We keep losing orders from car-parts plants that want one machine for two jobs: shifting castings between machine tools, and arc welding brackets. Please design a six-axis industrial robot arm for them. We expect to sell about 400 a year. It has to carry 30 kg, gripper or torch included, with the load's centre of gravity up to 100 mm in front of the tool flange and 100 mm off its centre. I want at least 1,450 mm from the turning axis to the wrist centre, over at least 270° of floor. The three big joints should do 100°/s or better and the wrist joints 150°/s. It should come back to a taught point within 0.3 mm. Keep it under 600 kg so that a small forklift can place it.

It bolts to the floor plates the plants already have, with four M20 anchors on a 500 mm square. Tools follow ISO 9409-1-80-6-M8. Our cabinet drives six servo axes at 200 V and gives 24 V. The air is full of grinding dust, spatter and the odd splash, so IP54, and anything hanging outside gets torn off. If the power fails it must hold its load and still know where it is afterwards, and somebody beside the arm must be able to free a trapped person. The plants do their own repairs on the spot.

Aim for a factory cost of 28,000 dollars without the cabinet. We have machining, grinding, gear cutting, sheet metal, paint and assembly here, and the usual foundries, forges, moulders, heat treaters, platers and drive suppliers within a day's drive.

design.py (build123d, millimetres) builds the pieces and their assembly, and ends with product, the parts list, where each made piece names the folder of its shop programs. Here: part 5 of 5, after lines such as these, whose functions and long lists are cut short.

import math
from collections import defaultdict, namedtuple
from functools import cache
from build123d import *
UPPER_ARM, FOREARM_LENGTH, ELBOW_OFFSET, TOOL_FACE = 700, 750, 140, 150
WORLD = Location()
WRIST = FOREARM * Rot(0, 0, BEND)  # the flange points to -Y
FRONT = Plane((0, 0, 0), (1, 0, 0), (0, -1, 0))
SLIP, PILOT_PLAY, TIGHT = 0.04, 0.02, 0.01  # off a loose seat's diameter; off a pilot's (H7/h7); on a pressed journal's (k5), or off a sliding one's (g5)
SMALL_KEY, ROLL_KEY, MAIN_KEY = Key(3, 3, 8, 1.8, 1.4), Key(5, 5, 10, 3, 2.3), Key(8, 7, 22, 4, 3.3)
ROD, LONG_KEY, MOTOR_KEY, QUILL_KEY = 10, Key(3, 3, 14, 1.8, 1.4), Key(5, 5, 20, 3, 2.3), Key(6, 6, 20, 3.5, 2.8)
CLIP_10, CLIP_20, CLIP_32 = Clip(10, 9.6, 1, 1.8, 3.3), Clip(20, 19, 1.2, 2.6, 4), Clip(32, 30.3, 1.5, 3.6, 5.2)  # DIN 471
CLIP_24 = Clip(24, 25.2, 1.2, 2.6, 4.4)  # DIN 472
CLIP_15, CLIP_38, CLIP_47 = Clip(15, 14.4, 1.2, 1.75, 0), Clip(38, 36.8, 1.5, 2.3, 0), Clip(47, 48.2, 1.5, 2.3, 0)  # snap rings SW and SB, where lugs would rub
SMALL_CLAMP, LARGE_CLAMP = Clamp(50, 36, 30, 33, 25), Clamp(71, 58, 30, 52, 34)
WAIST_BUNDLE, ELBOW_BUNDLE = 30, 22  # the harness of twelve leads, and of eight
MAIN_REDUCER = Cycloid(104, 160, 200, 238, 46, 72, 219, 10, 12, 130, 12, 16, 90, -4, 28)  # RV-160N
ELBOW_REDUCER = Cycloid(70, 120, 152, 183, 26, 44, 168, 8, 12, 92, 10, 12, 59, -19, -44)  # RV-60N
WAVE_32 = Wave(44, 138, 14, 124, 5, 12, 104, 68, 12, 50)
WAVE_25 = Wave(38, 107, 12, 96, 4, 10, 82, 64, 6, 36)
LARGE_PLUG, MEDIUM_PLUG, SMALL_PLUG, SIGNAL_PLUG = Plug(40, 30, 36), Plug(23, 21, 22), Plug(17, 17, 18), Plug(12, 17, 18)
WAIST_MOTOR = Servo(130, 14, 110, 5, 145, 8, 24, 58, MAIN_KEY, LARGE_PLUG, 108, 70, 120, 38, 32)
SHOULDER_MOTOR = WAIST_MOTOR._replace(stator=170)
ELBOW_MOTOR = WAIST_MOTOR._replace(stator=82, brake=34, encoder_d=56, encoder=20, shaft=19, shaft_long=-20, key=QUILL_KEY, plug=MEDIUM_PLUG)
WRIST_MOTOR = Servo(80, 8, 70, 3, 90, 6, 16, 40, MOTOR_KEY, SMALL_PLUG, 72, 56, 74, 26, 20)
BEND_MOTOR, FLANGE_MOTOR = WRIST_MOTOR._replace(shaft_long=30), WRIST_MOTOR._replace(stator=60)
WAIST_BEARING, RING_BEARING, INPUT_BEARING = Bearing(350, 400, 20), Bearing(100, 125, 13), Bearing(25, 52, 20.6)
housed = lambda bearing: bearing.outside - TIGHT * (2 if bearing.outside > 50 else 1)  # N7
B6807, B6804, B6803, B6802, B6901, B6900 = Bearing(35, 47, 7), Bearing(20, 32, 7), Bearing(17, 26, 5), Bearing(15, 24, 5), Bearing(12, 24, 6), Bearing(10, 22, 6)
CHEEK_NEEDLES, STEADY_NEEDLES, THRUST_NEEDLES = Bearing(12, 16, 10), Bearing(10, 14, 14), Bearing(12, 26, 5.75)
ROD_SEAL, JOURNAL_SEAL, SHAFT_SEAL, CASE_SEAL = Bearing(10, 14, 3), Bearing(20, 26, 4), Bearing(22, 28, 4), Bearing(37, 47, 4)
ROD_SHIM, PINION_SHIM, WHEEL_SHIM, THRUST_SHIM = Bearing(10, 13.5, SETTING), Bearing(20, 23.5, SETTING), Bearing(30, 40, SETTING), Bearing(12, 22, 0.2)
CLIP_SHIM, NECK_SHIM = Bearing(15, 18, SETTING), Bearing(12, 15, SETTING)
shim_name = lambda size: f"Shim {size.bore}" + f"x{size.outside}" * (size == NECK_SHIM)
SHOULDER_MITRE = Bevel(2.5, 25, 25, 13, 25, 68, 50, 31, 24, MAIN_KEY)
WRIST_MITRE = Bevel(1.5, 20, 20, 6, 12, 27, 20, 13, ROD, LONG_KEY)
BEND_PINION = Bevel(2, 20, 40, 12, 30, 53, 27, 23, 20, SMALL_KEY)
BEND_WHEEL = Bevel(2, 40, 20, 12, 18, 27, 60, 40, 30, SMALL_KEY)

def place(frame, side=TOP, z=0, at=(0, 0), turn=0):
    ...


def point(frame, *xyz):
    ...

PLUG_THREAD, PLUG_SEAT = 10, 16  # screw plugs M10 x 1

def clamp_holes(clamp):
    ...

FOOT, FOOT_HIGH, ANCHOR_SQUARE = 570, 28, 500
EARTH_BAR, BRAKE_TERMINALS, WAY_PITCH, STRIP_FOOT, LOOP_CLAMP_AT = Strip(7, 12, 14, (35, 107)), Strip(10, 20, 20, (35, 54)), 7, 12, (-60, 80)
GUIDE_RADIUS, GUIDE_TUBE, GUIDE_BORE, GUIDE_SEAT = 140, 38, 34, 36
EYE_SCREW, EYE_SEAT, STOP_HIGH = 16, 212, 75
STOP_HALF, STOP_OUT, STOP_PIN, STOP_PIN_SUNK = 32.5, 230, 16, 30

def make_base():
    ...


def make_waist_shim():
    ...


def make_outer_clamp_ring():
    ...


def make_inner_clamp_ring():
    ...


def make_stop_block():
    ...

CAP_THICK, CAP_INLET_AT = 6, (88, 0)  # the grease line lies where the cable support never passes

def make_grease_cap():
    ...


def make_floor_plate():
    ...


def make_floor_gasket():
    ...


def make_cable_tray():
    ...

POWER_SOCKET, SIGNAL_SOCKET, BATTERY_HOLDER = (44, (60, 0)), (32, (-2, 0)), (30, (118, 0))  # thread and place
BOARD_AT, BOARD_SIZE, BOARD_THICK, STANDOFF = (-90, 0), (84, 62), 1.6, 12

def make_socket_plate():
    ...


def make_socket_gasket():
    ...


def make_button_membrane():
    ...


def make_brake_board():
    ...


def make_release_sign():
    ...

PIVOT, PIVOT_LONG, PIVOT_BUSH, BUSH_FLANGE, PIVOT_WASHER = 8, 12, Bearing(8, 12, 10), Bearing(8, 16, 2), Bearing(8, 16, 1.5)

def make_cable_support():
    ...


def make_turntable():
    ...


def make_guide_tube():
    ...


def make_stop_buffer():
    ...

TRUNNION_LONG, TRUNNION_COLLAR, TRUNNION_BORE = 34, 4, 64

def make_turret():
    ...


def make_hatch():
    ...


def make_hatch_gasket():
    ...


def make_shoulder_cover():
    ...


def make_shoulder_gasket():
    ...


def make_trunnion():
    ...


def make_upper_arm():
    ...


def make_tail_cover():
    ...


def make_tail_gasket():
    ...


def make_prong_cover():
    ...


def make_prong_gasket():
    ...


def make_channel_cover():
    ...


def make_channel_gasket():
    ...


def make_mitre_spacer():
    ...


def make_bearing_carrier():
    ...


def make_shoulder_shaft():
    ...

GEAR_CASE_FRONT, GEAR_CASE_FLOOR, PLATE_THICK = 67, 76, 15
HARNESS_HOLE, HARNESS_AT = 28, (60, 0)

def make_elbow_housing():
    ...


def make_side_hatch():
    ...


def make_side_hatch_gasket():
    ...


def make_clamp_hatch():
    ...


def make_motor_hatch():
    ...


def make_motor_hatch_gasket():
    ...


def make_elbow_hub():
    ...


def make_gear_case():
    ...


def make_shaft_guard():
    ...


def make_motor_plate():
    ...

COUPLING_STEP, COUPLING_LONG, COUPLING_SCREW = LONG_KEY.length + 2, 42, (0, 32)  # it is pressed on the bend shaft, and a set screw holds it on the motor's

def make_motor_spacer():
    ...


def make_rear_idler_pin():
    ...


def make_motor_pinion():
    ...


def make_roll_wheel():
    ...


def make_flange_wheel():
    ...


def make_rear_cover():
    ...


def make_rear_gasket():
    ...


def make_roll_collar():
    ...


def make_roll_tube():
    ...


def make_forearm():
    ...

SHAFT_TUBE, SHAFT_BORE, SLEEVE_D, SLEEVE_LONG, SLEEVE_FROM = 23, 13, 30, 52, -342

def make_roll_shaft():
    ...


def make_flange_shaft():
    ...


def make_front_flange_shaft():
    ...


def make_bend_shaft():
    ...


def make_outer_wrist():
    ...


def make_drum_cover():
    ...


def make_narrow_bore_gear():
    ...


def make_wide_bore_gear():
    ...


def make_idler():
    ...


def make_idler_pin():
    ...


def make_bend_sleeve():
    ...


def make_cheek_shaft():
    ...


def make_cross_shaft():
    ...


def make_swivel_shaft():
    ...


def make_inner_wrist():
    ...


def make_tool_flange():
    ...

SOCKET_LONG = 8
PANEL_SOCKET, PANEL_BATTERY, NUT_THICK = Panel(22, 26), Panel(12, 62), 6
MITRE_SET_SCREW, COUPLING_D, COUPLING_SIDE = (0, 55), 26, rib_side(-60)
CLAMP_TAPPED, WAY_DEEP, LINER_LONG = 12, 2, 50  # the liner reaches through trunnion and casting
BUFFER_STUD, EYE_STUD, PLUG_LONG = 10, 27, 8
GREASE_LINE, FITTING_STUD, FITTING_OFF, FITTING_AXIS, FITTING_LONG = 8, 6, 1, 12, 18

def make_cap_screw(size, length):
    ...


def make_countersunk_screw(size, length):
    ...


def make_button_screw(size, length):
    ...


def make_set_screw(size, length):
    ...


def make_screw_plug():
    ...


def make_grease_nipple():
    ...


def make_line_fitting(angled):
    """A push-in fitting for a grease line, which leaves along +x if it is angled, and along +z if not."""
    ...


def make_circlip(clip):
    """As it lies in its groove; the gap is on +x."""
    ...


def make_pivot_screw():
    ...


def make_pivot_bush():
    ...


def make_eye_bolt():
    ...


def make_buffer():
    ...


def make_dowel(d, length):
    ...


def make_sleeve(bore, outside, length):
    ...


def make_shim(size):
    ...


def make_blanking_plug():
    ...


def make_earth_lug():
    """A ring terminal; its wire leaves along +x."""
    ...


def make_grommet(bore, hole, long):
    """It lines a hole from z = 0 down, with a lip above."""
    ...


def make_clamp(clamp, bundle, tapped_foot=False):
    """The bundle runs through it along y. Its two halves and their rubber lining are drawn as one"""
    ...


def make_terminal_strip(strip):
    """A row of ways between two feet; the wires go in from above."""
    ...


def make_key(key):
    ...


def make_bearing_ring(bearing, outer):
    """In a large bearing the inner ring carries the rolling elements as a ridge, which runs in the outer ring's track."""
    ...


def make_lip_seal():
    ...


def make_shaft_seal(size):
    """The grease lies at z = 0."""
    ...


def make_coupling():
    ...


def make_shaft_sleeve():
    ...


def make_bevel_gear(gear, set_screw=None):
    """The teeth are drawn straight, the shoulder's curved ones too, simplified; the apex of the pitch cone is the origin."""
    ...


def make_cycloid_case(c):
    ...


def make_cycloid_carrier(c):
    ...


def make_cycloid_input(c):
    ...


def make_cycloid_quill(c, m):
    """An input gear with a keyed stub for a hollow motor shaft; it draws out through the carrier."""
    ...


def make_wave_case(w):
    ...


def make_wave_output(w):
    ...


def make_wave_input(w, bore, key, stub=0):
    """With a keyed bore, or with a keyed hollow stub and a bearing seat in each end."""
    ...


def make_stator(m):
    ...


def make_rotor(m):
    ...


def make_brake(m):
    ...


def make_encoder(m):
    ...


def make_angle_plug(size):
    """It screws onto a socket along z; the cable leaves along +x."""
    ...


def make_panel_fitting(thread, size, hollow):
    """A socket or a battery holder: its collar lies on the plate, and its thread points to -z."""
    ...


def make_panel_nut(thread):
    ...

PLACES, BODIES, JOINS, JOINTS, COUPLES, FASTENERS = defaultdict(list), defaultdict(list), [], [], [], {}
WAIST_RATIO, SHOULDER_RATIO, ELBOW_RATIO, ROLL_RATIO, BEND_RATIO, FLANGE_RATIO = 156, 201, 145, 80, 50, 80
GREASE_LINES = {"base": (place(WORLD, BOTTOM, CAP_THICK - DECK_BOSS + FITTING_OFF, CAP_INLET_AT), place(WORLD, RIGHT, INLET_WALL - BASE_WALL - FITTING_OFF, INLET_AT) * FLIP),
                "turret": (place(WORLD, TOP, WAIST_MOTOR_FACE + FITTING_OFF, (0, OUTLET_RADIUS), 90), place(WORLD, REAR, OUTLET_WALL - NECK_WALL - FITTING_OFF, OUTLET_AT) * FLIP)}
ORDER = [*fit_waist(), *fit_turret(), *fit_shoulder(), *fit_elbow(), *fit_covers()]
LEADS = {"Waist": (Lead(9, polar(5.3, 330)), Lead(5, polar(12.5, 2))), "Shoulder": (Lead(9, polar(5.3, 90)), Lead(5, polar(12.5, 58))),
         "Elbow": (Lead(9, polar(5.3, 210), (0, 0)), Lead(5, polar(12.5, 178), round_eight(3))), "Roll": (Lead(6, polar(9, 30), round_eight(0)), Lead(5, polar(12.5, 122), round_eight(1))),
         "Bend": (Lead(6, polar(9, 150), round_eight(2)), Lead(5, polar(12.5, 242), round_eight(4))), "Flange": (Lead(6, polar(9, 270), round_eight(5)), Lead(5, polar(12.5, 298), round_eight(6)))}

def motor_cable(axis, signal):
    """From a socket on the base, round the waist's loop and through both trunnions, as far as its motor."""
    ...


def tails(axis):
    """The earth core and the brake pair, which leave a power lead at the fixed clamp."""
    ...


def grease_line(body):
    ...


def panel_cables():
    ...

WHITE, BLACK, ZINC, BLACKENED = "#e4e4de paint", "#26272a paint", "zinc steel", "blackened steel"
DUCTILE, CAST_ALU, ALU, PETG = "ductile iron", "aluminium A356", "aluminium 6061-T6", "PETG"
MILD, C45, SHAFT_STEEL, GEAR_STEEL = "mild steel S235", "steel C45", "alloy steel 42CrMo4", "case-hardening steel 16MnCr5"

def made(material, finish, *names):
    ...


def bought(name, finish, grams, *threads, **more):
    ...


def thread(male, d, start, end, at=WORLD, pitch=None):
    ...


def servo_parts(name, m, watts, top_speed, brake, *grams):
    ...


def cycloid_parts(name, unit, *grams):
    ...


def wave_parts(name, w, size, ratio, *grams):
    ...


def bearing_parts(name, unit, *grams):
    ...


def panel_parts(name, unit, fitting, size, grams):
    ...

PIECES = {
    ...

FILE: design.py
    **made(SHAFT_STEEL, "steel", "Shoulder shaft", "Roll shaft", "Flange shaft", "Front flange shaft", "Bend shaft", "Bend sleeve", "Cross shaft", "Swivel shaft", "Idler pin", "Rear idler pin", "Mitre spacer"),
    **made(GEAR_STEEL, "steel", "Motor pinion", "Roll wheel", "Flange wheel", "Narrow-bore gear", "Wide-bore gear", "Idler", "Cheek shaft"),
    **made("rubber NBR", "black rubber", "Socket gasket", "Shoulder gasket", "Prong gasket", "Button membrane"),
    **made("foam", "black rubber", "Floor gasket", "Hatch gasket", "Tail gasket", "Channel gasket", "Side hatch gasket", "Motor hatch gasket", "Rear gasket"),  # closed-cell EPDM
    **made("FR4", "green", "Brake board"),
    **made(PETG, "black plastic", "Cable tray"),
    **servo_parts("Waist motor", WAIST_MOTOR, 2500, 4500, 16, 8500, 3000, 2000, 400),
    **servo_parts("Shoulder motor", SHOULDER_MOTOR, 3500, 4500, 24, 12300, 4300, 2000, 400),
    **servo_parts("Elbow motor", ELBOW_MOTOR, 1500, 4500, 10, 5800, 2000, 2000, 400),
    **servo_parts("Wrist motor", WRIST_MOTOR, 600, 6000, 2.4, 1800, 700, 600, 200),
    **servo_parts("Bend motor", BEND_MOTOR, 600, 6000, 2.4, 1800, 700, 600, 200),
    **servo_parts("Flange motor", FLANGE_MOTOR, 400, 6000, 1.3, 1450, 600, 600, 200),
    **cycloid_parts("Main reducer", f"cycloidal reducer RV-160N, {WAIST_RATIO}:1, with main bearings and seal", 8300, 13800, 400),
    **cycloid_parts("Shoulder reducer", f"cycloidal reducer RV-160N, {SHOULDER_RATIO}:1, with main bearings and seal", 8300, 13800, 400),
    **cycloid_parts("Elbow reducer", f"cycloidal reducer RV-60N, {ELBOW_RATIO + 1}:1, with main bearings and seal", 3100, 5800, 300),
    **wave_parts("Roll reducer", WAVE_32, 32, ROLL_RATIO, 900, 1900, 180),
    **wave_parts("Bend reducer", WAVE_32, 32, BEND_RATIO, 900, 1900, 350),
    **wave_parts("Flange reducer", WAVE_25, 25, FLANGE_RATIO, 420, 950, 150),
    **bearing_parts("Waist bearing", "crossed roller bearing RB35020, 350 x 400 x 20, sealed", 1900, 2000),
    **bearing_parts("Ring bearing", "ball bearing 6820-2RS, 100 x 125 x 13", 150, 170),
    **bearing_parts("Input bearing", "double-row angular contact bearing 3205, open, 25 x 52 x 20.6", 70, 100),
    **bearing_parts("Bearing 6807", "ball bearing 6807-2RS, 35 x 47 x 7", 13, 16),
    **{f"Bearing {number} {ring} ring": {"bought": f"BEARING {number}"} for number in (6802, 6803, 6804, 6900, 6901) for ring in ("inner", "outer")},  # sealed on both sides
    "Shoulder mitre gear": bought("hardened and ground zerol mitre gear, module 2.5, 25 teeth, keyed bore 24, tapped M6", "steel", 520,
                                  thread(False, 6, SHOULDER_MITRE.hub / 2, SHOULDER_MITRE.bore / 2, place(WORLD, FRONT, 0, MITRE_SET_SCREW)), material="hardened steel"),
    "Wrist mitre gear": bought("hardened mitre gear, module 1.5, 20 teeth, keyed bore 10", "steel", 37, material="hardened steel"),
    "Bend pinion": bought("hardened bevel pinion, module 2, 20 teeth, bored to order: 20 with a keyway of 3", "steel", 95, material="hardened steel"),
    "Bend wheel": bought("hardened bevel wheel, module 2, 40 teeth, bored to order: 30 with a keyway of 3", "steel", 255, material="hardened steel"),
    "Coupling": bought("rigid keyed sleeve coupling, bores 10 and 16, tapped M5", BLACKENED, 125,
                       thread(False, 5, COUPLING_D / 2, BEND_MOTOR.shaft / 2, place(WORLD, COUPLING_SIDE, 0, COUPLING_SCREW)), material="steel"),
    "Shaft sleeve": bought(f"rigid keyed sleeve coupling, 20 x {SLEEVE_D} x {SLEEVE_LONG}", BLACKENED, 158, material="steel"),
    **{shim_name(s): {"bought": f"hardened shim ring {s.bore} x {s.outside} x {s.width}, from a set in steps of 0.02", "finish": "steel", "material": "hardened steel"}
       for s in (ROD_SHIM, THRUST_SHIM, NECK_SHIM, CLIP_SHIM, PINION_SHIM, WHEEL_SHIM)},
    # Each needle bearing is drawn as one ring
    "Cheek bearing": bought("drawn cup needle bearing HK1210, 12 x 16 x 10", "steel", 5),
    "Steady bearing": bought("drawn cup needle bearing HK1014-2RS, 10 x 14 x 14, greased for life", "steel", 5),
    "Thrust bearing": bought("axial needle bearing AXK1226 with washers AS1226 and LS1226, 12 x 26 x 5.75", "steel", 15),
    **{f"Circlip {clip.d}": {"bought": f"{kind}, {clip.d} x {clip.thick}", "finish": BLACKENED, "material": "spring steel", "flexible": True}
       for kind, clips in (("circlip DIN 471", (CLIP_10, CLIP_20, CLIP_32)), ("circlip DIN 472", [CLIP_24]), ("snap ring SW", [CLIP_15, CLIP_38]), ("snap ring SB", [CLIP_47])) for clip in clips},
    **{"Shaft seal" + f" {s.bore}" * (s != SHAFT_SEAL): bought(f"radial lip seal G {s.bore} x {s.outside} x {s.width} NBR", "black rubber", grams, material="rubber NBR")
       for s, grams in ((ROD_SEAL, 0.5), (JOURNAL_SEAL, 2), (SHAFT_SEAL, 2), (CASE_SEAL, 4))},
    "Lip seal": bought("radial lip seal 100 x 125 x 12 NBR", "black rubber", 75, material="rubber NBR"),
    **{f"Key {k.width}x{k.height}x{k.length}": {"bought": f"parallel key DIN 6885 A {k.width} x {k.height} x {k.length}", "finish": "steel", "material": "steel C45"} for k in (SMALL_KEY, LONG_KEY, ROLL_KEY, MAIN_KEY)},
    "Eye bolt": bought(f"eye bolt DIN 580 M{EYE_SCREW}", BLACK, 290, thread(True, EYE_SCREW, 0, -EYE_STUD), material="steel"),
    "Pivot screw": bought(f"shoulder screw M6, shoulder {PIVOT} x {PIVOT_LONG}", BLACKENED, 11, thread(True, 6, -PIVOT_LONG, -PIVOT_LONG - CAP_THICK), material="steel"),
    "Pivot bush": bought("oil-filled sintered bronze flanged bush ISO 2795, 8 x 12 x 10", "bronze", 6, material="bronze"),
    "Pivot washer": bought("hardened thrust washer 8 x 16 x 1.5", "steel", 2, material="hardened steel"),
    "Stop dowel": bought(f"hardened dowel ISO 8734 {STOP_PIN} m6 x 70", "steel", 110, material="hardened steel"),
    "Blanking plug": bought("ribbed blanking plug for a hole of 8.5", "#e4e4de plastic", 0.4, material="LDPE"),
    "Screw plug": bought("screw plug DIN 908 M10x1 with sealing ring", ZINC, 8, thread(True, PLUG_THREAD, 0, -PLUG_LONG, pitch=1), material="steel"),
    "Taper plug": bought("taper screw plug DIN 906 M10x1", ZINC, 3, thread(True, PLUG_THREAD, 0, -PLUG_LONG, pitch=1), material="steel"),
    "Grease nipple": bought("grease nipple DIN 71412 A M6", ZINC, 3, thread(True, 6, 0, -FITTING_STUD), material="steel"),
    **{f"Grease {kind}": bought(f"push-in {kind} M10x1 taper, for a line of {GREASE_LINE}", "nickel", grams, thread(True, PLUG_THREAD, 0, -FITTING_STUD, pitch=1), material="brass")
       for kind, grams in (("elbow", 22), ("union", 14))},
    "Buffer": bought("rubber-metal buffer 32 x 16, stud M8", "black rubber", 22, thread(True, 8, 0, -BUFFER_STUD)),
    **{f"Power plug M{plug.thread}": bought(f"angled motor plug M{plug.thread}, 6 poles, {amps} A 630 V, with cable clamp", "nickel", grams, thread(False, plug.thread, 1, SOCKET_LONG, pitch=1))
       for plug, amps, grams in ((LARGE_PLUG, 70, 380), (MEDIUM_PLUG, 30, 130), (SMALL_PLUG, 14, 60))},
    "Signal plug": bought("angled encoder plug M12, 12 poles, with cable clamp", "nickel", 25, thread(False, SIGNAL_PLUG.thread, 1, SOCKET_LONG, pitch=1)),
    "Earth lug": bought("toothed ring terminal M6, 10 mm2", "tin", 3, material="copper"),
    "Earth bar": bought("brass earth bar with toothed feet, 7 ways of 10 mm2, 63 A", "brass", 80, material="brass"),
    "Brake terminals": bought("spring terminal strip, 10 ways of four clamps, two of them bridged, 1.5 mm2, 18 A", "grey plastic", 40, material="PA6"),
    **{f"{name} grommet": bought(f"split rubber grommet for a hole of {hole}", "black rubber", grams, material="rubber NBR")
       for name, hole, grams in (("Tube", GUIDE_BORE, 6), ("Plate", HARNESS_HOLE, 6), ("Trunnion", TRUNNION_BORE, 50))},
    "Harness clamp": bought(f"split cable clamp DIN 3015-1, group 3, rubber-lined, for {ELBOW_BUNDLE}", "black plastic", 35, material="PA6"),
    "Loop clamp": bought(f"split cable clamp DIN 3015-1, group 5, rubber-lined, for {WAIST_BUNDLE}", "black plastic", 75, material="PA6"),
    "Hatch clamp": bought(f"split cable clamp DIN 3015-1, group 5, rubber-lined, for {ELBOW_BUNDLE}, with its screws and a steel foot tapped M6", "black plastic", 130,
                          *(thread(False, 6, 0, CLAMP_TAPPED, Pos(*at)) for at in clamp_holes(LARGE_CLAMP))),
    **panel_parts("Power socket", "keyed jam-nut power socket with O-ring and strain relief, 37 poles, 22 A 500 V, shell earthed", POWER_SOCKET, PANEL_SOCKET, 190),
    **panel_parts("Signal socket", "keyed jam-nut signal socket with O-ring and strain relief, 55 poles", SIGNAL_SOCKET, PANEL_SOCKET, 90),
    **panel_parts("Battery holder", "sealed panel battery holder with screw cap, diode, fuse and 6 V encoder battery", BATTERY_HOLDER, PANEL_BATTERY, 110),
    "Standoff": {"bought": f"STANDOFF M3x{STANDOFF}"},
    "Release sign": bought("self-adhesive aluminium sign 110 x 24 x 1, printed: sling the arm first if anyone is under it", "#f2c811 paint", 7, material=ALU),
    **FASTENERS}


def drive(joint, motor_name, copy, rated, peak, speed, **more):
    return {"joint": joint, "by": [f"{motor_name} stator-{copy}", f"{motor_name} rotor-{copy}"], "rated": rated, "peak": peak, "speed": speed, "brake": True, **more}


if __name__ == "__main__":
    assembly = Compound(children=[
        *[at * make_base() for at in PLACES["Base"]],  # Base
        *[at * make_earth_lug() for at in PLACES["Earth lug"]],  # Earth lug
        *[at * make_terminal_strip(EARTH_BAR) for at in PLACES["Earth bar"]],  # Earth bar
        *[at * make_terminal_strip(BRAKE_TERMINALS) for at in PLACES["Brake terminals"]],  # Brake terminals
        *[at * make_waist_shim() for at in PLACES["Waist shim"]],  # Waist shim
        *[at * make_cycloid_case(MAIN_REDUCER) for at in PLACES["Main reducer case"]],  # Main reducer case
        *[at * make_cycloid_carrier(MAIN_REDUCER) for at in PLACES["Main reducer carrier"]],  # Main reducer carrier
        *[at * make_cycloid_input(MAIN_REDUCER) for at in PLACES["Main reducer input gear"]],  # Main reducer input gear
        *[at * make_bearing_ring(WAIST_BEARING, False) for at in PLACES["Waist bearing inner ring"]],  # Waist bearing inner ring
        *[at * make_bearing_ring(WAIST_BEARING, True) for at in PLACES["Waist bearing outer ring"]],  # Waist bearing outer ring
        *[at * make_outer_clamp_ring() for at in PLACES["Outer clamp ring"]],  # Outer clamp ring
        *[at * make_turntable() for at in PLACES["Turntable"]],  # Turntable
        *[at * make_inner_clamp_ring() for at in PLACES["Inner clamp ring"]],  # Inner clamp ring
        *[at * make_guide_tube() for at in PLACES["Guide tube"]],  # Guide tube
        *[at * make_grommet(30, GUIDE_BORE + SLIP, 14) for at in PLACES["Tube grommet"]],  # Tube grommet
        *[at * make_line_fitting(True) for at in PLACES["Grease elbow"]],  # Grease elbow
        *[at * make_line_fitting(False) for at in PLACES["Grease union"]],  # Grease union
        *[at * make_set_screw(PLUG_THREAD, PLUG_LONG) for at in PLACES["Taper plug"]],  # Taper plug
        *[at * make_stop_buffer() for at in PLACES["Stop buffer"]],  # Stop buffer
        *[at * make_stop_block() for at in PLACES["Stop block"]],  # Stop block
        *[at * make_dowel(STOP_PIN, 70) for at in PLACES["Stop dowel"]],  # Stop dowel
        *[at * make_grease_nipple() for at in PLACES["Grease nipple"]],  # Grease nipple
        *[at * make_eye_bolt() for at in PLACES["Eye bolt"]],  # Eye bolt
        *[at * make_stator(WAIST_MOTOR) for at in PLACES["Waist motor stator"]],  # Waist motor stator
        *[at * make_rotor(WAIST_MOTOR) for at in PLACES["Waist motor rotor"]],  # Waist motor rotor
        *[at * make_brake(WAIST_MOTOR) for at in PLACES["Waist motor brake"]],  # Waist motor brake
        *[at * make_encoder(WAIST_MOTOR) for at in PLACES["Waist motor encoder"]],  # Waist motor encoder
        *[at * make_angle_plug(LARGE_PLUG) for at in PLACES["Power plug M40"]],  # Power plug M40
        *[at * make_angle_plug(SIGNAL_PLUG) for at in PLACES["Signal plug"]],  # Signal plug
        *[at * make_grease_cap() for at in PLACES["Grease cap"]],  # Grease cap
        *[at * make_screw_plug() for at in PLACES["Screw plug"]],  # Screw plug
        *[at * make_cable_support() for at in PLACES["Cable support"]],  # Cable support
        *[at * make_pivot_screw() for at in PLACES["Pivot screw"]],  # Pivot screw
        *[at * make_pivot_bush() for at in PLACES["Pivot bush"]],  # Pivot bush
        *[at * make_shim(PIVOT_WASHER) for at in PLACES["Pivot washer"]],  # Pivot washer
        *[at * make_clamp(LARGE_CLAMP, WAIST_BUNDLE) for at in PLACES["Loop clamp"]],  # Loop clamp
        *[at * make_turret() for at in PLACES["Turret"]],  # Turret
        *[at * make_hatch_gasket() for at in PLACES["Hatch gasket"]],  # Hatch gasket
        *[at * make_hatch() for at in PLACES["Hatch"]],  # Hatch
        *[at * make_blanking_plug() for at in PLACES["Blanking plug"]],  # Blanking plug
        *[at * make_upper_arm() for at in PLACES["Upper arm"]],  # Upper arm
        *[at * make_shoulder_shaft() for at in PLACES["Shoulder shaft"]],  # Shoulder shaft
        *[at * make_bearing_ring(INPUT_BEARING, False) for at in PLACES["Input bearing inner ring"]],  # Input bearing inner ring
        *[at * make_bearing_ring(INPUT_BEARING, True) for at in PLACES["Input bearing outer ring"]],  # Input bearing outer ring
        *[at * make_bearing_carrier() for at in PLACES["Bearing carrier"]],  # Bearing carrier
        *[at * make_key(MAIN_KEY) for at in PLACES["Key 8x7x22"]],  # Key 8x7x22
        *[at * make_bevel_gear(SHOULDER_MITRE, MITRE_SET_SCREW) for at in PLACES["Shoulder mitre gear"]],  # Shoulder mitre gear
        *[at * make_stator(SHOULDER_MOTOR) for at in PLACES["Shoulder motor stator"]],  # Shoulder motor stator
        *[at * make_rotor(SHOULDER_MOTOR) for at in PLACES["Shoulder motor rotor"]],  # Shoulder motor rotor
        *[at * make_brake(SHOULDER_MOTOR) for at in PLACES["Shoulder motor brake"]],  # Shoulder motor brake
        *[at * make_encoder(SHOULDER_MOTOR) for at in PLACES["Shoulder motor encoder"]],  # Shoulder motor encoder
        *[at * make_mitre_spacer() for at in PLACES["Mitre spacer"]],  # Mitre spacer
        *[at * make_cycloid_case(MAIN_REDUCER) for at in PLACES["Shoulder reducer case"]],  # Shoulder reducer case
        *[at * make_cycloid_carrier(MAIN_REDUCER) for at in PLACES["Shoulder reducer carrier"]],  # Shoulder reducer carrier
        *[at * make_cycloid_input(MAIN_REDUCER) for at in PLACES["Shoulder reducer input gear"]],  # Shoulder reducer input gear
        *[at * make_tail_gasket() for at in PLACES["Tail gasket"]],  # Tail gasket
        *[at * make_tail_cover() for at in PLACES["Tail cover"]],  # Tail cover
        *[at * make_buffer() for at in PLACES["Buffer"]],  # Buffer
        *[at * make_trunnion() for at in PLACES["Trunnion"]],  # Trunnion
        *[at * make_grommet(56, TRUNNION_BORE + SLIP, LINER_LONG) for at in PLACES["Trunnion grommet"]],  # Trunnion grommet
        *[at * make_bearing_ring(RING_BEARING, False) for at in PLACES["Ring bearing inner ring"]],  # Ring bearing inner ring
        *[at * make_bearing_ring(RING_BEARING, True) for at in PLACES["Ring bearing outer ring"]],  # Ring bearing outer ring
        *[at * make_elbow_housing() for at in PLACES["Elbow housing"]],  # Elbow housing
        *[at * make_elbow_hub() for at in PLACES["Elbow hub"]],  # Elbow hub
        *[at * make_stator(ELBOW_MOTOR) for at in PLACES["Elbow motor stator"]],  # Elbow motor stator
        *[at * make_rotor(ELBOW_MOTOR) for at in PLACES["Elbow motor rotor"]],  # Elbow motor rotor
        *[at * make_brake(ELBOW_MOTOR) for at in PLACES["Elbow motor brake"]],  # Elbow motor brake
        *[at * make_encoder(ELBOW_MOTOR) for at in PLACES["Elbow motor encoder"]],  # Elbow motor encoder
        *[at * make_angle_plug(MEDIUM_PLUG) for at in PLACES["Power plug M23"]],  # Power plug M23
        *[at * make_wave_case(WAVE_32) for at in PLACES["Roll reducer case"]],  # Roll reducer case
        *[at * make_wave_output(WAVE_32) for at in PLACES["Roll reducer output"]],  # Roll reducer output
        *[at * make_wave_input(WAVE_32, CLIP_32.d, LONG_KEY) for at in PLACES["Roll reducer wave generator"]],  # Roll reducer wave generator
        *[at * make_roll_collar() for at in PLACES["Roll collar"]],  # Roll collar
        *[at * make_lip_seal() for at in PLACES["Lip seal"]],  # Lip seal
        *[at * make_roll_tube() for at in PLACES["Roll tube"]],  # Roll tube
        *[at * make_motor_plate() for at in PLACES["Motor plate"]],  # Motor plate
        *[at * make_grommet(22, HARNESS_HOLE + SLIP, PLATE_THICK) for at in PLACES["Plate grommet"]],  # Plate grommet
        *[at * make_flange_shaft() for at in PLACES["Flange shaft"]],  # Flange shaft
        *[at * make_bearing_ring(B6804, False) for at in PLACES["Bearing 6804 inner ring"]],  # Bearing 6804 inner ring
        *[at * make_bearing_ring(B6804, True) for at in PLACES["Bearing 6804 outer ring"]],  # Bearing 6804 outer ring
        *[at * make_key(SMALL_KEY) for at in PLACES["Key 3x3x8"]],  # Key 3x3x8
        *[at * make_key(LONG_KEY) for at in PLACES["Key 3x3x14"]],  # Key 3x3x14
        *[at * make_flange_wheel() for at in PLACES["Flange wheel"]],  # Flange wheel
        *[at * make_gear_case() for at in PLACES["Gear case"]],  # Gear case
        *[at * make_shaft_guard() for at in PLACES["Shaft guard"]],  # Shaft guard
        *[at * make_roll_shaft() for at in PLACES["Roll shaft"]],  # Roll shaft
        *[at * make_bearing_ring(B6807, False) for at in PLACES["Bearing 6807 inner ring"]],  # Bearing 6807 inner ring
        *[at * make_bearing_ring(B6807, True) for at in PLACES["Bearing 6807 outer ring"]],  # Bearing 6807 outer ring
        *[at * make_key(ROLL_KEY) for at in PLACES["Key 5x5x10"]],  # Key 5x5x10
        *[at * make_roll_wheel() for at in PLACES["Roll wheel"]],  # Roll wheel
        *[at * make_shaft_seal(SHAFT_SEAL) for at in PLACES["Shaft seal"]],  # Shaft seal
        *[at * make_shaft_seal(ROD_SEAL) for at in PLACES["Shaft seal 10"]],  # Shaft seal 10
        *[at * make_shaft_seal(JOURNAL_SEAL) for at in PLACES["Shaft seal 20"]],  # Shaft seal 20
        *[at * make_shaft_seal(CASE_SEAL) for at in PLACES["Shaft seal 37"]],  # Shaft seal 37
        *[at * make_rear_idler_pin() for at in PLACES["Rear idler pin"]],  # Rear idler pin
        *[at * make_stator(WRIST_MOTOR) for at in PLACES["Wrist motor stator"]],  # Wrist motor stator
        *[at * make_rotor(WRIST_MOTOR) for at in PLACES["Wrist motor rotor"]],  # Wrist motor rotor
        *[at * make_brake(WRIST_MOTOR) for at in PLACES["Wrist motor brake"]],  # Wrist motor brake
        *[at * make_encoder(WRIST_MOTOR) for at in PLACES["Wrist motor encoder"]],  # Wrist motor encoder
        *[at * make_angle_plug(SMALL_PLUG) for at in PLACES["Power plug M17"]],  # Power plug M17
        *[at * make_motor_pinion() for at in PLACES["Motor pinion"]],  # Motor pinion
        *[at * make_stator(FLANGE_MOTOR) for at in PLACES["Flange motor stator"]],  # Flange motor stator
        *[at * make_rotor(FLANGE_MOTOR) for at in PLACES["Flange motor rotor"]],  # Flange motor rotor
        *[at * make_brake(FLANGE_MOTOR) for at in PLACES["Flange motor brake"]],  # Flange motor brake
        *[at * make_encoder(FLANGE_MOTOR) for at in PLACES["Flange motor encoder"]],  # Flange motor encoder
        *[at * make_stator(BEND_MOTOR) for at in PLACES["Bend motor stator"]],  # Bend motor stator
        *[at * make_rotor(BEND_MOTOR) for at in PLACES["Bend motor rotor"]],  # Bend motor rotor
        *[at * make_brake(BEND_MOTOR) for at in PLACES["Bend motor brake"]],  # Bend motor brake
        *[at * make_encoder(BEND_MOTOR) for at in PLACES["Bend motor encoder"]],  # Bend motor encoder
        *[at * make_bend_shaft() for at in PLACES["Bend shaft"]],  # Bend shaft
        *[at * make_sleeve(STEADY_NEEDLES.bore, STEADY_NEEDLES.outside + 2 * TIGHT, STEADY_NEEDLES.width) for at in PLACES["Steady bearing"]],  # Steady bearing
        *[at * make_coupling() for at in PLACES["Coupling"]],  # Coupling
        *[at * make_motor_spacer() for at in PLACES["Motor spacer"]],  # Motor spacer
        *[at * make_forearm() for at in PLACES["Forearm"]],  # Forearm
        *[at * make_front_flange_shaft() for at in PLACES["Front flange shaft"]],  # Front flange shaft
        *[at * make_shaft_sleeve() for at in PLACES["Shaft sleeve"]],  # Shaft sleeve
        *[at * make_wide_bore_gear() for at in PLACES["Wide-bore gear"]],  # Wide-bore gear
        *[at * make_narrow_bore_gear() for at in PLACES["Narrow-bore gear"]],  # Narrow-bore gear
        *[at * make_outer_wrist() for at in PLACES["Outer wrist"]],  # Outer wrist
        *[at * make_bend_sleeve() for at in PLACES["Bend sleeve"]],  # Bend sleeve
        *[at * make_cheek_shaft() for at in PLACES["Cheek shaft"]],  # Cheek shaft
        *[at * make_idler_pin() for at in PLACES["Idler pin"]],  # Idler pin
        *[at * make_sleeve(CHEEK_NEEDLES.bore, CHEEK_NEEDLES.outside + 2 * TIGHT, CHEEK_NEEDLES.width) for at in PLACES["Cheek bearing"]],  # Cheek bearing
        *[at * make_sleeve(*THRUST_NEEDLES) for at in PLACES["Thrust bearing"]],  # Thrust bearing
        *[at * make_shim(ROD_SHIM) for at in PLACES["Shim 10"]],  # Shim 10
        *[at * make_shim(THRUST_SHIM) for at in PLACES["Shim 12"]],  # Shim 12
        *[at * make_shim(NECK_SHIM) for at in PLACES["Shim 12x15"]],  # Shim 12x15
        *[at * make_shim(CLIP_SHIM) for at in PLACES["Shim 15"]],  # Shim 15
        *[at * make_shim(PINION_SHIM) for at in PLACES["Shim 20"]],  # Shim 20
        *[at * make_shim(WHEEL_SHIM) for at in PLACES["Shim 30"]],  # Shim 30
        *[at * make_idler() for at in PLACES["Idler"]],  # Idler
        *[at * make_bearing_ring(B6900, False) for at in PLACES["Bearing 6900 inner ring"]],  # Bearing 6900 inner ring
        *[at * make_bearing_ring(B6900, True) for at in PLACES["Bearing 6900 outer ring"]],  # Bearing 6900 outer ring
        *[at * make_bevel_gear(BEND_PINION) for at in PLACES["Bend pinion"]],  # Bend pinion
        *[at * make_bevel_gear(WRIST_MITRE) for at in PLACES["Wrist mitre gear"]],  # Wrist mitre gear
        *[at * make_wave_case(WAVE_32) for at in PLACES["Bend reducer case"]],  # Bend reducer case
        *[at * make_wave_output(WAVE_32) for at in PLACES["Bend reducer output"]],  # Bend reducer output
        *[at * make_wave_input(WAVE_32, B6802.outside - 3, SMALL_KEY, BEND_WHEEL.bore) for at in PLACES["Bend reducer wave generator"]],  # Bend reducer wave generator
        *[at * make_bevel_gear(BEND_WHEEL) for at in PLACES["Bend wheel"]],  # Bend wheel
        *[at * make_bearing_ring(B6803, False) for at in PLACES["Bearing 6803 inner ring"]],  # Bearing 6803 inner ring
        *[at * make_bearing_ring(B6803, True) for at in PLACES["Bearing 6803 outer ring"]],  # Bearing 6803 outer ring
        *[at * make_bearing_ring(B6802, False) for at in PLACES["Bearing 6802 inner ring"]],  # Bearing 6802 inner ring
        *[at * make_bearing_ring(B6802, True) for at in PLACES["Bearing 6802 outer ring"]],  # Bearing 6802 outer ring
        *[at * make_bearing_ring(B6901, False) for at in PLACES["Bearing 6901 inner ring"]],  # Bearing 6901 inner ring
        *[at * make_bearing_ring(B6901, True) for at in PLACES["Bearing 6901 outer ring"]],  # Bearing 6901 outer ring
        *[at * make_inner_wrist() for at in PLACES["Inner wrist"]],  # Inner wrist
        *[at * make_swivel_shaft() for at in PLACES["Swivel shaft"]],  # Swivel shaft
        *[at * make_cross_shaft() for at in PLACES["Cross shaft"]],  # Cross shaft
        *[at * make_wave_case(WAVE_25) for at in PLACES["Flange reducer case"]],  # Flange reducer case
        *[at * make_wave_output(WAVE_25) for at in PLACES["Flange reducer output"]],  # Flange reducer output
        *[at * make_wave_input(WAVE_25, ROD, LONG_KEY) for at in PLACES["Flange reducer wave generator"]],  # Flange reducer wave generator
        *[at * make_tool_flange() for at in PLACES["Tool flange"]],  # Tool flange
        *[at * make_drum_cover() for at in PLACES["Drum cover"]],  # Drum cover
        *[at * make_cycloid_case(ELBOW_REDUCER) for at in PLACES["Elbow reducer case"]],  # Elbow reducer case
        *[at * make_cycloid_carrier(ELBOW_REDUCER) for at in PLACES["Elbow reducer carrier"]],  # Elbow reducer carrier
        *[at * make_cycloid_quill(ELBOW_REDUCER, ELBOW_MOTOR) for at in PLACES["Elbow reducer input gear"]],  # Elbow reducer input gear
        *[at * make_rear_gasket() for at in PLACES["Rear gasket"]],  # Rear gasket
        *[at * make_rear_cover() for at in PLACES["Rear cover"]],  # Rear cover
        *[at * make_side_hatch_gasket() for at in PLACES["Side hatch gasket"]],  # Side hatch gasket
        *[at * make_side_hatch() for at in PLACES["Side hatch"]],  # Side hatch
        *[at * make_clamp_hatch() for at in PLACES["Clamp hatch"]],  # Clamp hatch
        *[at * make_clamp(LARGE_CLAMP, ELBOW_BUNDLE, True) for at in PLACES["Hatch clamp"]],  # Hatch clamp
        *[at * make_motor_hatch_gasket() for at in PLACES["Motor hatch gasket"]],  # Motor hatch gasket
        *[at * make_motor_hatch() for at in PLACES["Motor hatch"]],  # Motor hatch
        *[at * make_clamp(SMALL_CLAMP, ELBOW_BUNDLE) for at in PLACES["Harness clamp"]],  # Harness clamp
        *[at * make_channel_gasket() for at in PLACES["Channel gasket"]],  # Channel gasket
        *[at * make_channel_cover() for at in PLACES["Channel cover"]],  # Channel cover
        *[at * make_prong_gasket() for at in PLACES["Prong gasket"]],  # Prong gasket
        *[at * make_prong_cover() for at in PLACES["Prong cover"]],  # Prong cover
        *[at * make_shoulder_gasket() for at in PLACES["Shoulder gasket"]],  # Shoulder gasket
        *[at * make_shoulder_cover() for at in PLACES["Shoulder cover"]],  # Shoulder cover
        *[at * make_socket_plate() for at in PLACES["Socket plate"]],  # Socket plate
        *[at * make_sleeve(3, 4.2, STANDOFF) for at in PLACES["Standoff"]],  # Standoff
        *[at * make_button_membrane() for at in PLACES["Button membrane"]],  # Button membrane
        *[at * make_brake_board() for at in PLACES["Brake board"]],  # Brake board
        *[at * make_release_sign() for at in PLACES["Release sign"]],  # Release sign
        *[at * make_panel_fitting(POWER_SOCKET[0], PANEL_SOCKET, True) for at in PLACES["Power socket"]],  # Power socket
        *[at * make_panel_nut(44) for at in PLACES["Panel nut M44"]],  # Panel nut M44
        *[at * make_panel_fitting(SIGNAL_SOCKET[0], PANEL_SOCKET, True) for at in PLACES["Signal socket"]],  # Signal socket
        *[at * make_panel_nut(32) for at in PLACES["Panel nut M32"]],  # Panel nut M32
        *[at * make_panel_fitting(BATTERY_HOLDER[0], PANEL_BATTERY, False) for at in PLACES["Battery holder"]],  # Battery holder
        *[at * make_panel_nut(30) for at in PLACES["Panel nut M30"]],  # Panel nut M30
        *[at * make_socket_gasket() for at in PLACES["Socket gasket"]],  # Socket gasket
        *[at * make_floor_gasket() for at in PLACES["Floor gasket"]],  # Floor gasket
        *[at * make_floor_plate() for at in PLACES["Floor plate"]],  # Floor plate
        *[at * make_cable_tray() for at in PLACES["Cable tray"]],  # Cable tray
        *[at * make_circlip(CLIP_10) for at in PLACES["Circlip 10"]],  # Circlip 10
        *[at * make_circlip(CLIP_15) for at in PLACES["Circlip 15"]],  # Circlip 15
        *[at * make_circlip(CLIP_20) for at in PLACES["Circlip 20"]],  # Circlip 20
        *[at * make_circlip(CLIP_24) for at in PLACES["Circlip 24"]],  # Circlip 24
        *[at * make_circlip(CLIP_32) for at in PLACES["Circlip 32"]],  # Circlip 32
        *[at * make_circlip(CLIP_38) for at in PLACES["Circlip 38"]],  # Circlip 38
        *[at * make_circlip(CLIP_47) for at in PLACES["Circlip 47"]],  # Circlip 47
        *[at * make_button_screw(3, 6) for at in PLACES["Button screw M3x6"]],  # Button screw M3x6
        *[at * make_button_screw(5, 12) for at in PLACES["Button screw M5x12"]],  # Button screw M5x12
        *[at * make_button_screw(6, 12) for at in PLACES["Button screw M6x12"]],  # Button screw M6x12
        *[at * make_cap_screw(4, 16) for at in PLACES["Cap screw M4x16"]],  # Cap screw M4x16
        *[at * make_cap_screw(5, 16) for at in PLACES["Cap screw M5x16"]],  # Cap screw M5x16
        *[at * make_cap_screw(5, 20) for at in PLACES["Cap screw M5x20"]],  # Cap screw M5x20
        *[at * make_cap_screw(5, 30) for at in PLACES["Cap screw M5x30"]],  # Cap screw M5x30
        *[at * make_cap_screw(5, 50) for at in PLACES["Cap screw M5x50"]],  # Cap screw M5x50
        *[at * make_cap_screw(6, 10) for at in PLACES["Cap screw M6x10"]],  # Cap screw M6x10
        *[at * make_cap_screw(6, 16) for at in PLACES["Cap screw M6x16"]],  # Cap screw M6x16
        *[at * make_cap_screw(6, 20) for at in PLACES["Cap screw M6x20"]],  # Cap screw M6x20
        *[at * make_cap_screw(6, 25) for at in PLACES["Cap screw M6x25"]],  # Cap screw M6x25
        *[at * make_cap_screw(6, 35) for at in PLACES["Cap screw M6x35"]],  # Cap screw M6x35
        *[at * make_cap_screw(6, 40) for at in PLACES["Cap screw M6x40"]],  # Cap screw M6x40
        *[at * make_cap_screw(6, 45) for at in PLACES["Cap screw M6x45"]],  # Cap screw M6x45
        *[at * make_cap_screw(6, 65) for at in PLACES["Cap screw M6x65"]],  # Cap screw M6x65
        *[at * make_cap_screw(6, 70) for at in PLACES["Cap screw M6x70"]],  # Cap screw M6x70
        *[at * make_cap_screw(8, 25) for at in PLACES["Cap screw M8x25"]],  # Cap screw M8x25
        *[at * make_cap_screw(8, 30) for at in PLACES["Cap screw M8x30"]],  # Cap screw M8x30
        *[at * make_cap_screw(8, 35) for at in PLACES["Cap screw M8x35"]],  # Cap screw M8x35
        *[at * make_cap_screw(8, 50) for at in PLACES["Cap screw M8x50"]],  # Cap screw M8x50
        *[at * make_cap_screw(8, 80) for at in PLACES["Cap screw M8x80"]],  # Cap screw M8x80
        *[at * make_cap_screw(8, 120) for at in PLACES["Cap screw M8x120"]],  # Cap screw M8x120
        *[at * make_cap_screw(10, 50) for at in PLACES["Cap screw M10x50"]],  # Cap screw M10x50
        *[at * make_cap_screw(10, 75) for at in PLACES["Cap screw M10x75"]],  # Cap screw M10x75
        *[at * make_cap_screw(12, 100) for at in PLACES["Cap screw M12x100"]],  # Cap screw M12x100
        *[at * make_cap_screw(12, 110) for at in PLACES["Cap screw M12x110"]],  # Cap screw M12x110
        *[at * make_countersunk_screw(4, 16) for at in PLACES["Countersunk screw M4x16"]],  # Countersunk screw M4x16
        *[at * make_countersunk_screw(5, 16) for at in PLACES["Countersunk screw M5x16"]],  # Countersunk screw M5x16

        *[at * make_countersunk_screw(6, 16) for at in PLACES["Countersunk screw M6x16"]],  # Countersunk screw M6x16
        *[at * make_countersunk_screw(6, 25) for at in PLACES["Countersunk screw M6x25"]],  # Countersunk screw M6x25
        *[at * make_countersunk_screw(12, 60) for at in PLACES["Countersunk screw M12x60"]],  # Countersunk screw M12x60
        *[at * make_dowel(5, 16) for at in PLACES["Dowel 5x16"]],  # Dowel 5x16
        *[at * make_dowel(5, 20) for at in PLACES["Dowel 5x20"]],  # Dowel 5x20
        *[at * make_dowel(6, 20) for at in PLACES["Dowel 6x20"]],  # Dowel 6x20
        *[at * make_dowel(10, 24) for at in PLACES["Dowel 10x24"]],  # Dowel 10x24
        *[at * make_set_screw(4, 5) for at in PLACES["Set screw M4x5"]],  # Set screw M4x5
        *[at * make_set_screw(5, 5) for at in PLACES["Set screw M5x5"]],  # Set screw M5x5
        *[at * make_set_screw(6, 6) for at in PLACES["Set screw M6x6"]],  # Set screw M6x6
        *[at * make_set_screw(6, 12) for at in PLACES["Set screw M6x12"]],  # Set screw M6x12
    ])
    product = {
        "name": "GMFanuc S-700 six-axis robot arm",
        "yearly": 400,
        "pieces": PIECES,
        "bodies": dict(BODIES),
        "joins": JOINS,
        "joints": JOINTS,
        "couples": COUPLES,
        # Motor torque x ratio x efficiency: waist 8.0 x 155 x 0.8, elbow 4.8 x 145 x 0.8, bend 1.9 x 100 x 0.65 (its reducer bears 140 on average). The shoulder's
        # motor gives 11.1 x 200 x 0.8 x 0.97 = 1720; it, roll and flange (138:1) are rated by their reducers.
        # At full speed the waist's motor turns at 3100 rpm, shoulder 4000, elbow 2900, roll 4150, bend 3000 and flange 5500.
        "drives": [drive("waist", "Waist motor", 1, 1000, 3000, 120), drive("shoulder", "Shoulder motor", 1, 1600, 3600, 120), drive("elbow", "Elbow motor", 1, 560, 1500, 120),
                   drive("roll", "Wrist motor", 1, 150, 390, 180), drive("bend", "Bend motor", 1, 125, 280, 180, **{"with": "roll"}),
                   drive("flange", "Flange motor", 1, 80, 178, 240, **{"with": "bend"})],
        "tools": [{"on": "Tool flange-1", "at": point(WRIST, 0, -TOOL_FACE, 0), "payload_kg": 30}],
        # Rails, each fused in the cabinet, whose stop circuit drops the motors' contactor and the brakes' 24 V:
        #   200 V three-phase with earth, one servo amplifier an axis, by the power socket and the black cables, whose ETFE cores bear 150 C. Rated / peak current:
        #     waist 12 / 35 A, shoulder 15 / 34 A (4 x 4 mm2); elbow 8 / 24 A (4 x 2.5 mm2); roll and bend 3.5 / 10 A, flange 2.5 / 8 A (4 x 0.75 mm2).
        #     The phases of waist, shoulder and elbow take two poles of the socket each. Its 37 poles: 27 for phases, 6 for the brakes, 1 for their return, 2 for the key supply, 1 for earth.
        #   Earth: the socket's earth pole (4 mm2) and the six motors' earth cores (green) meet on the earth bar, which is screwed to bare iron of the base; each core bonds the link
        #     that its motor is bolted to. A second conductor of 10 mm2 from the cabinet goes to the lug over the socket plate.
        #   24 V, 4 A, by the power socket: six brakes (0.8 A on the large motors, 0.4 A on the small) on a pair in each black cable. The cabinet switches each
        #     brake's plus, and their common return is earthed, so that a short to earth blows the fuse and closes the brake. The pairs (blue) and the two short
        #     black cables, of nine cores each from socket and brake board, meet on the brake terminals: ways 1 to 6 are the pluses, 7 and 8 the bridged return, 9 and 10 the key
        #     supply; each is drawn to one way only, simplified. The board clamps each coil at about 37 V, so that it closes at once. Its buttons feed one brake each, and are
        #     dead until the cabinet's key switch is turned.
        #   5 V, 2 A, by the signal socket and the grey cables: six absolute encoders and the motors' thermostats, to the axis control board.
        #   6 V from the battery on the red cable keeps the encoders' counts.
        "cables": [*(motor_cable(axis, signal) for axis in LEADS for signal in (0, 1)), *(tail for axis in LEADS for tail in tails(axis)), *panel_cables(), *map(grease_line, GREASE_LINES)],
        "order": ORDER,
        "show": [{"move": {"waist": 45, "shoulder": 60, "elbow": -85, "roll": 32, "bend": -35}, "seconds": 1.3},
                 {"move": {"waist": 80, "shoulder": 100, "elbow": -90, "roll": 122, "bend": 10, "flange": 90}, "seconds": 1},
                 {"move": {"waist": 0, "shoulder": 55, "elbow": -100, "bend": 45, "flange": 0}, "seconds": 1.1},
                 {"move": {"waist": -80, "shoulder": 100, "elbow": -90, "bend": 10, "flange": -90}, "seconds": 1.1},
                 {"move": {"waist": 0, "shoulder": 0, "elbow": 0, "roll": 0, "bend": 0, "flange": 0}, "seconds": 1.5}],
        "carries": [{"on": ["Tool flange-1"], "newtons": 300}],
        "stands": False,
        "mounted": ["Base-1"],
        "spec": {"grams": 500000, "volts": 200, "ip": 54, "mates": [["Tool flange-1", "PCD 80"], ["Base-1", f"holes {ANCHOR_SQUARE}"]]},
    }
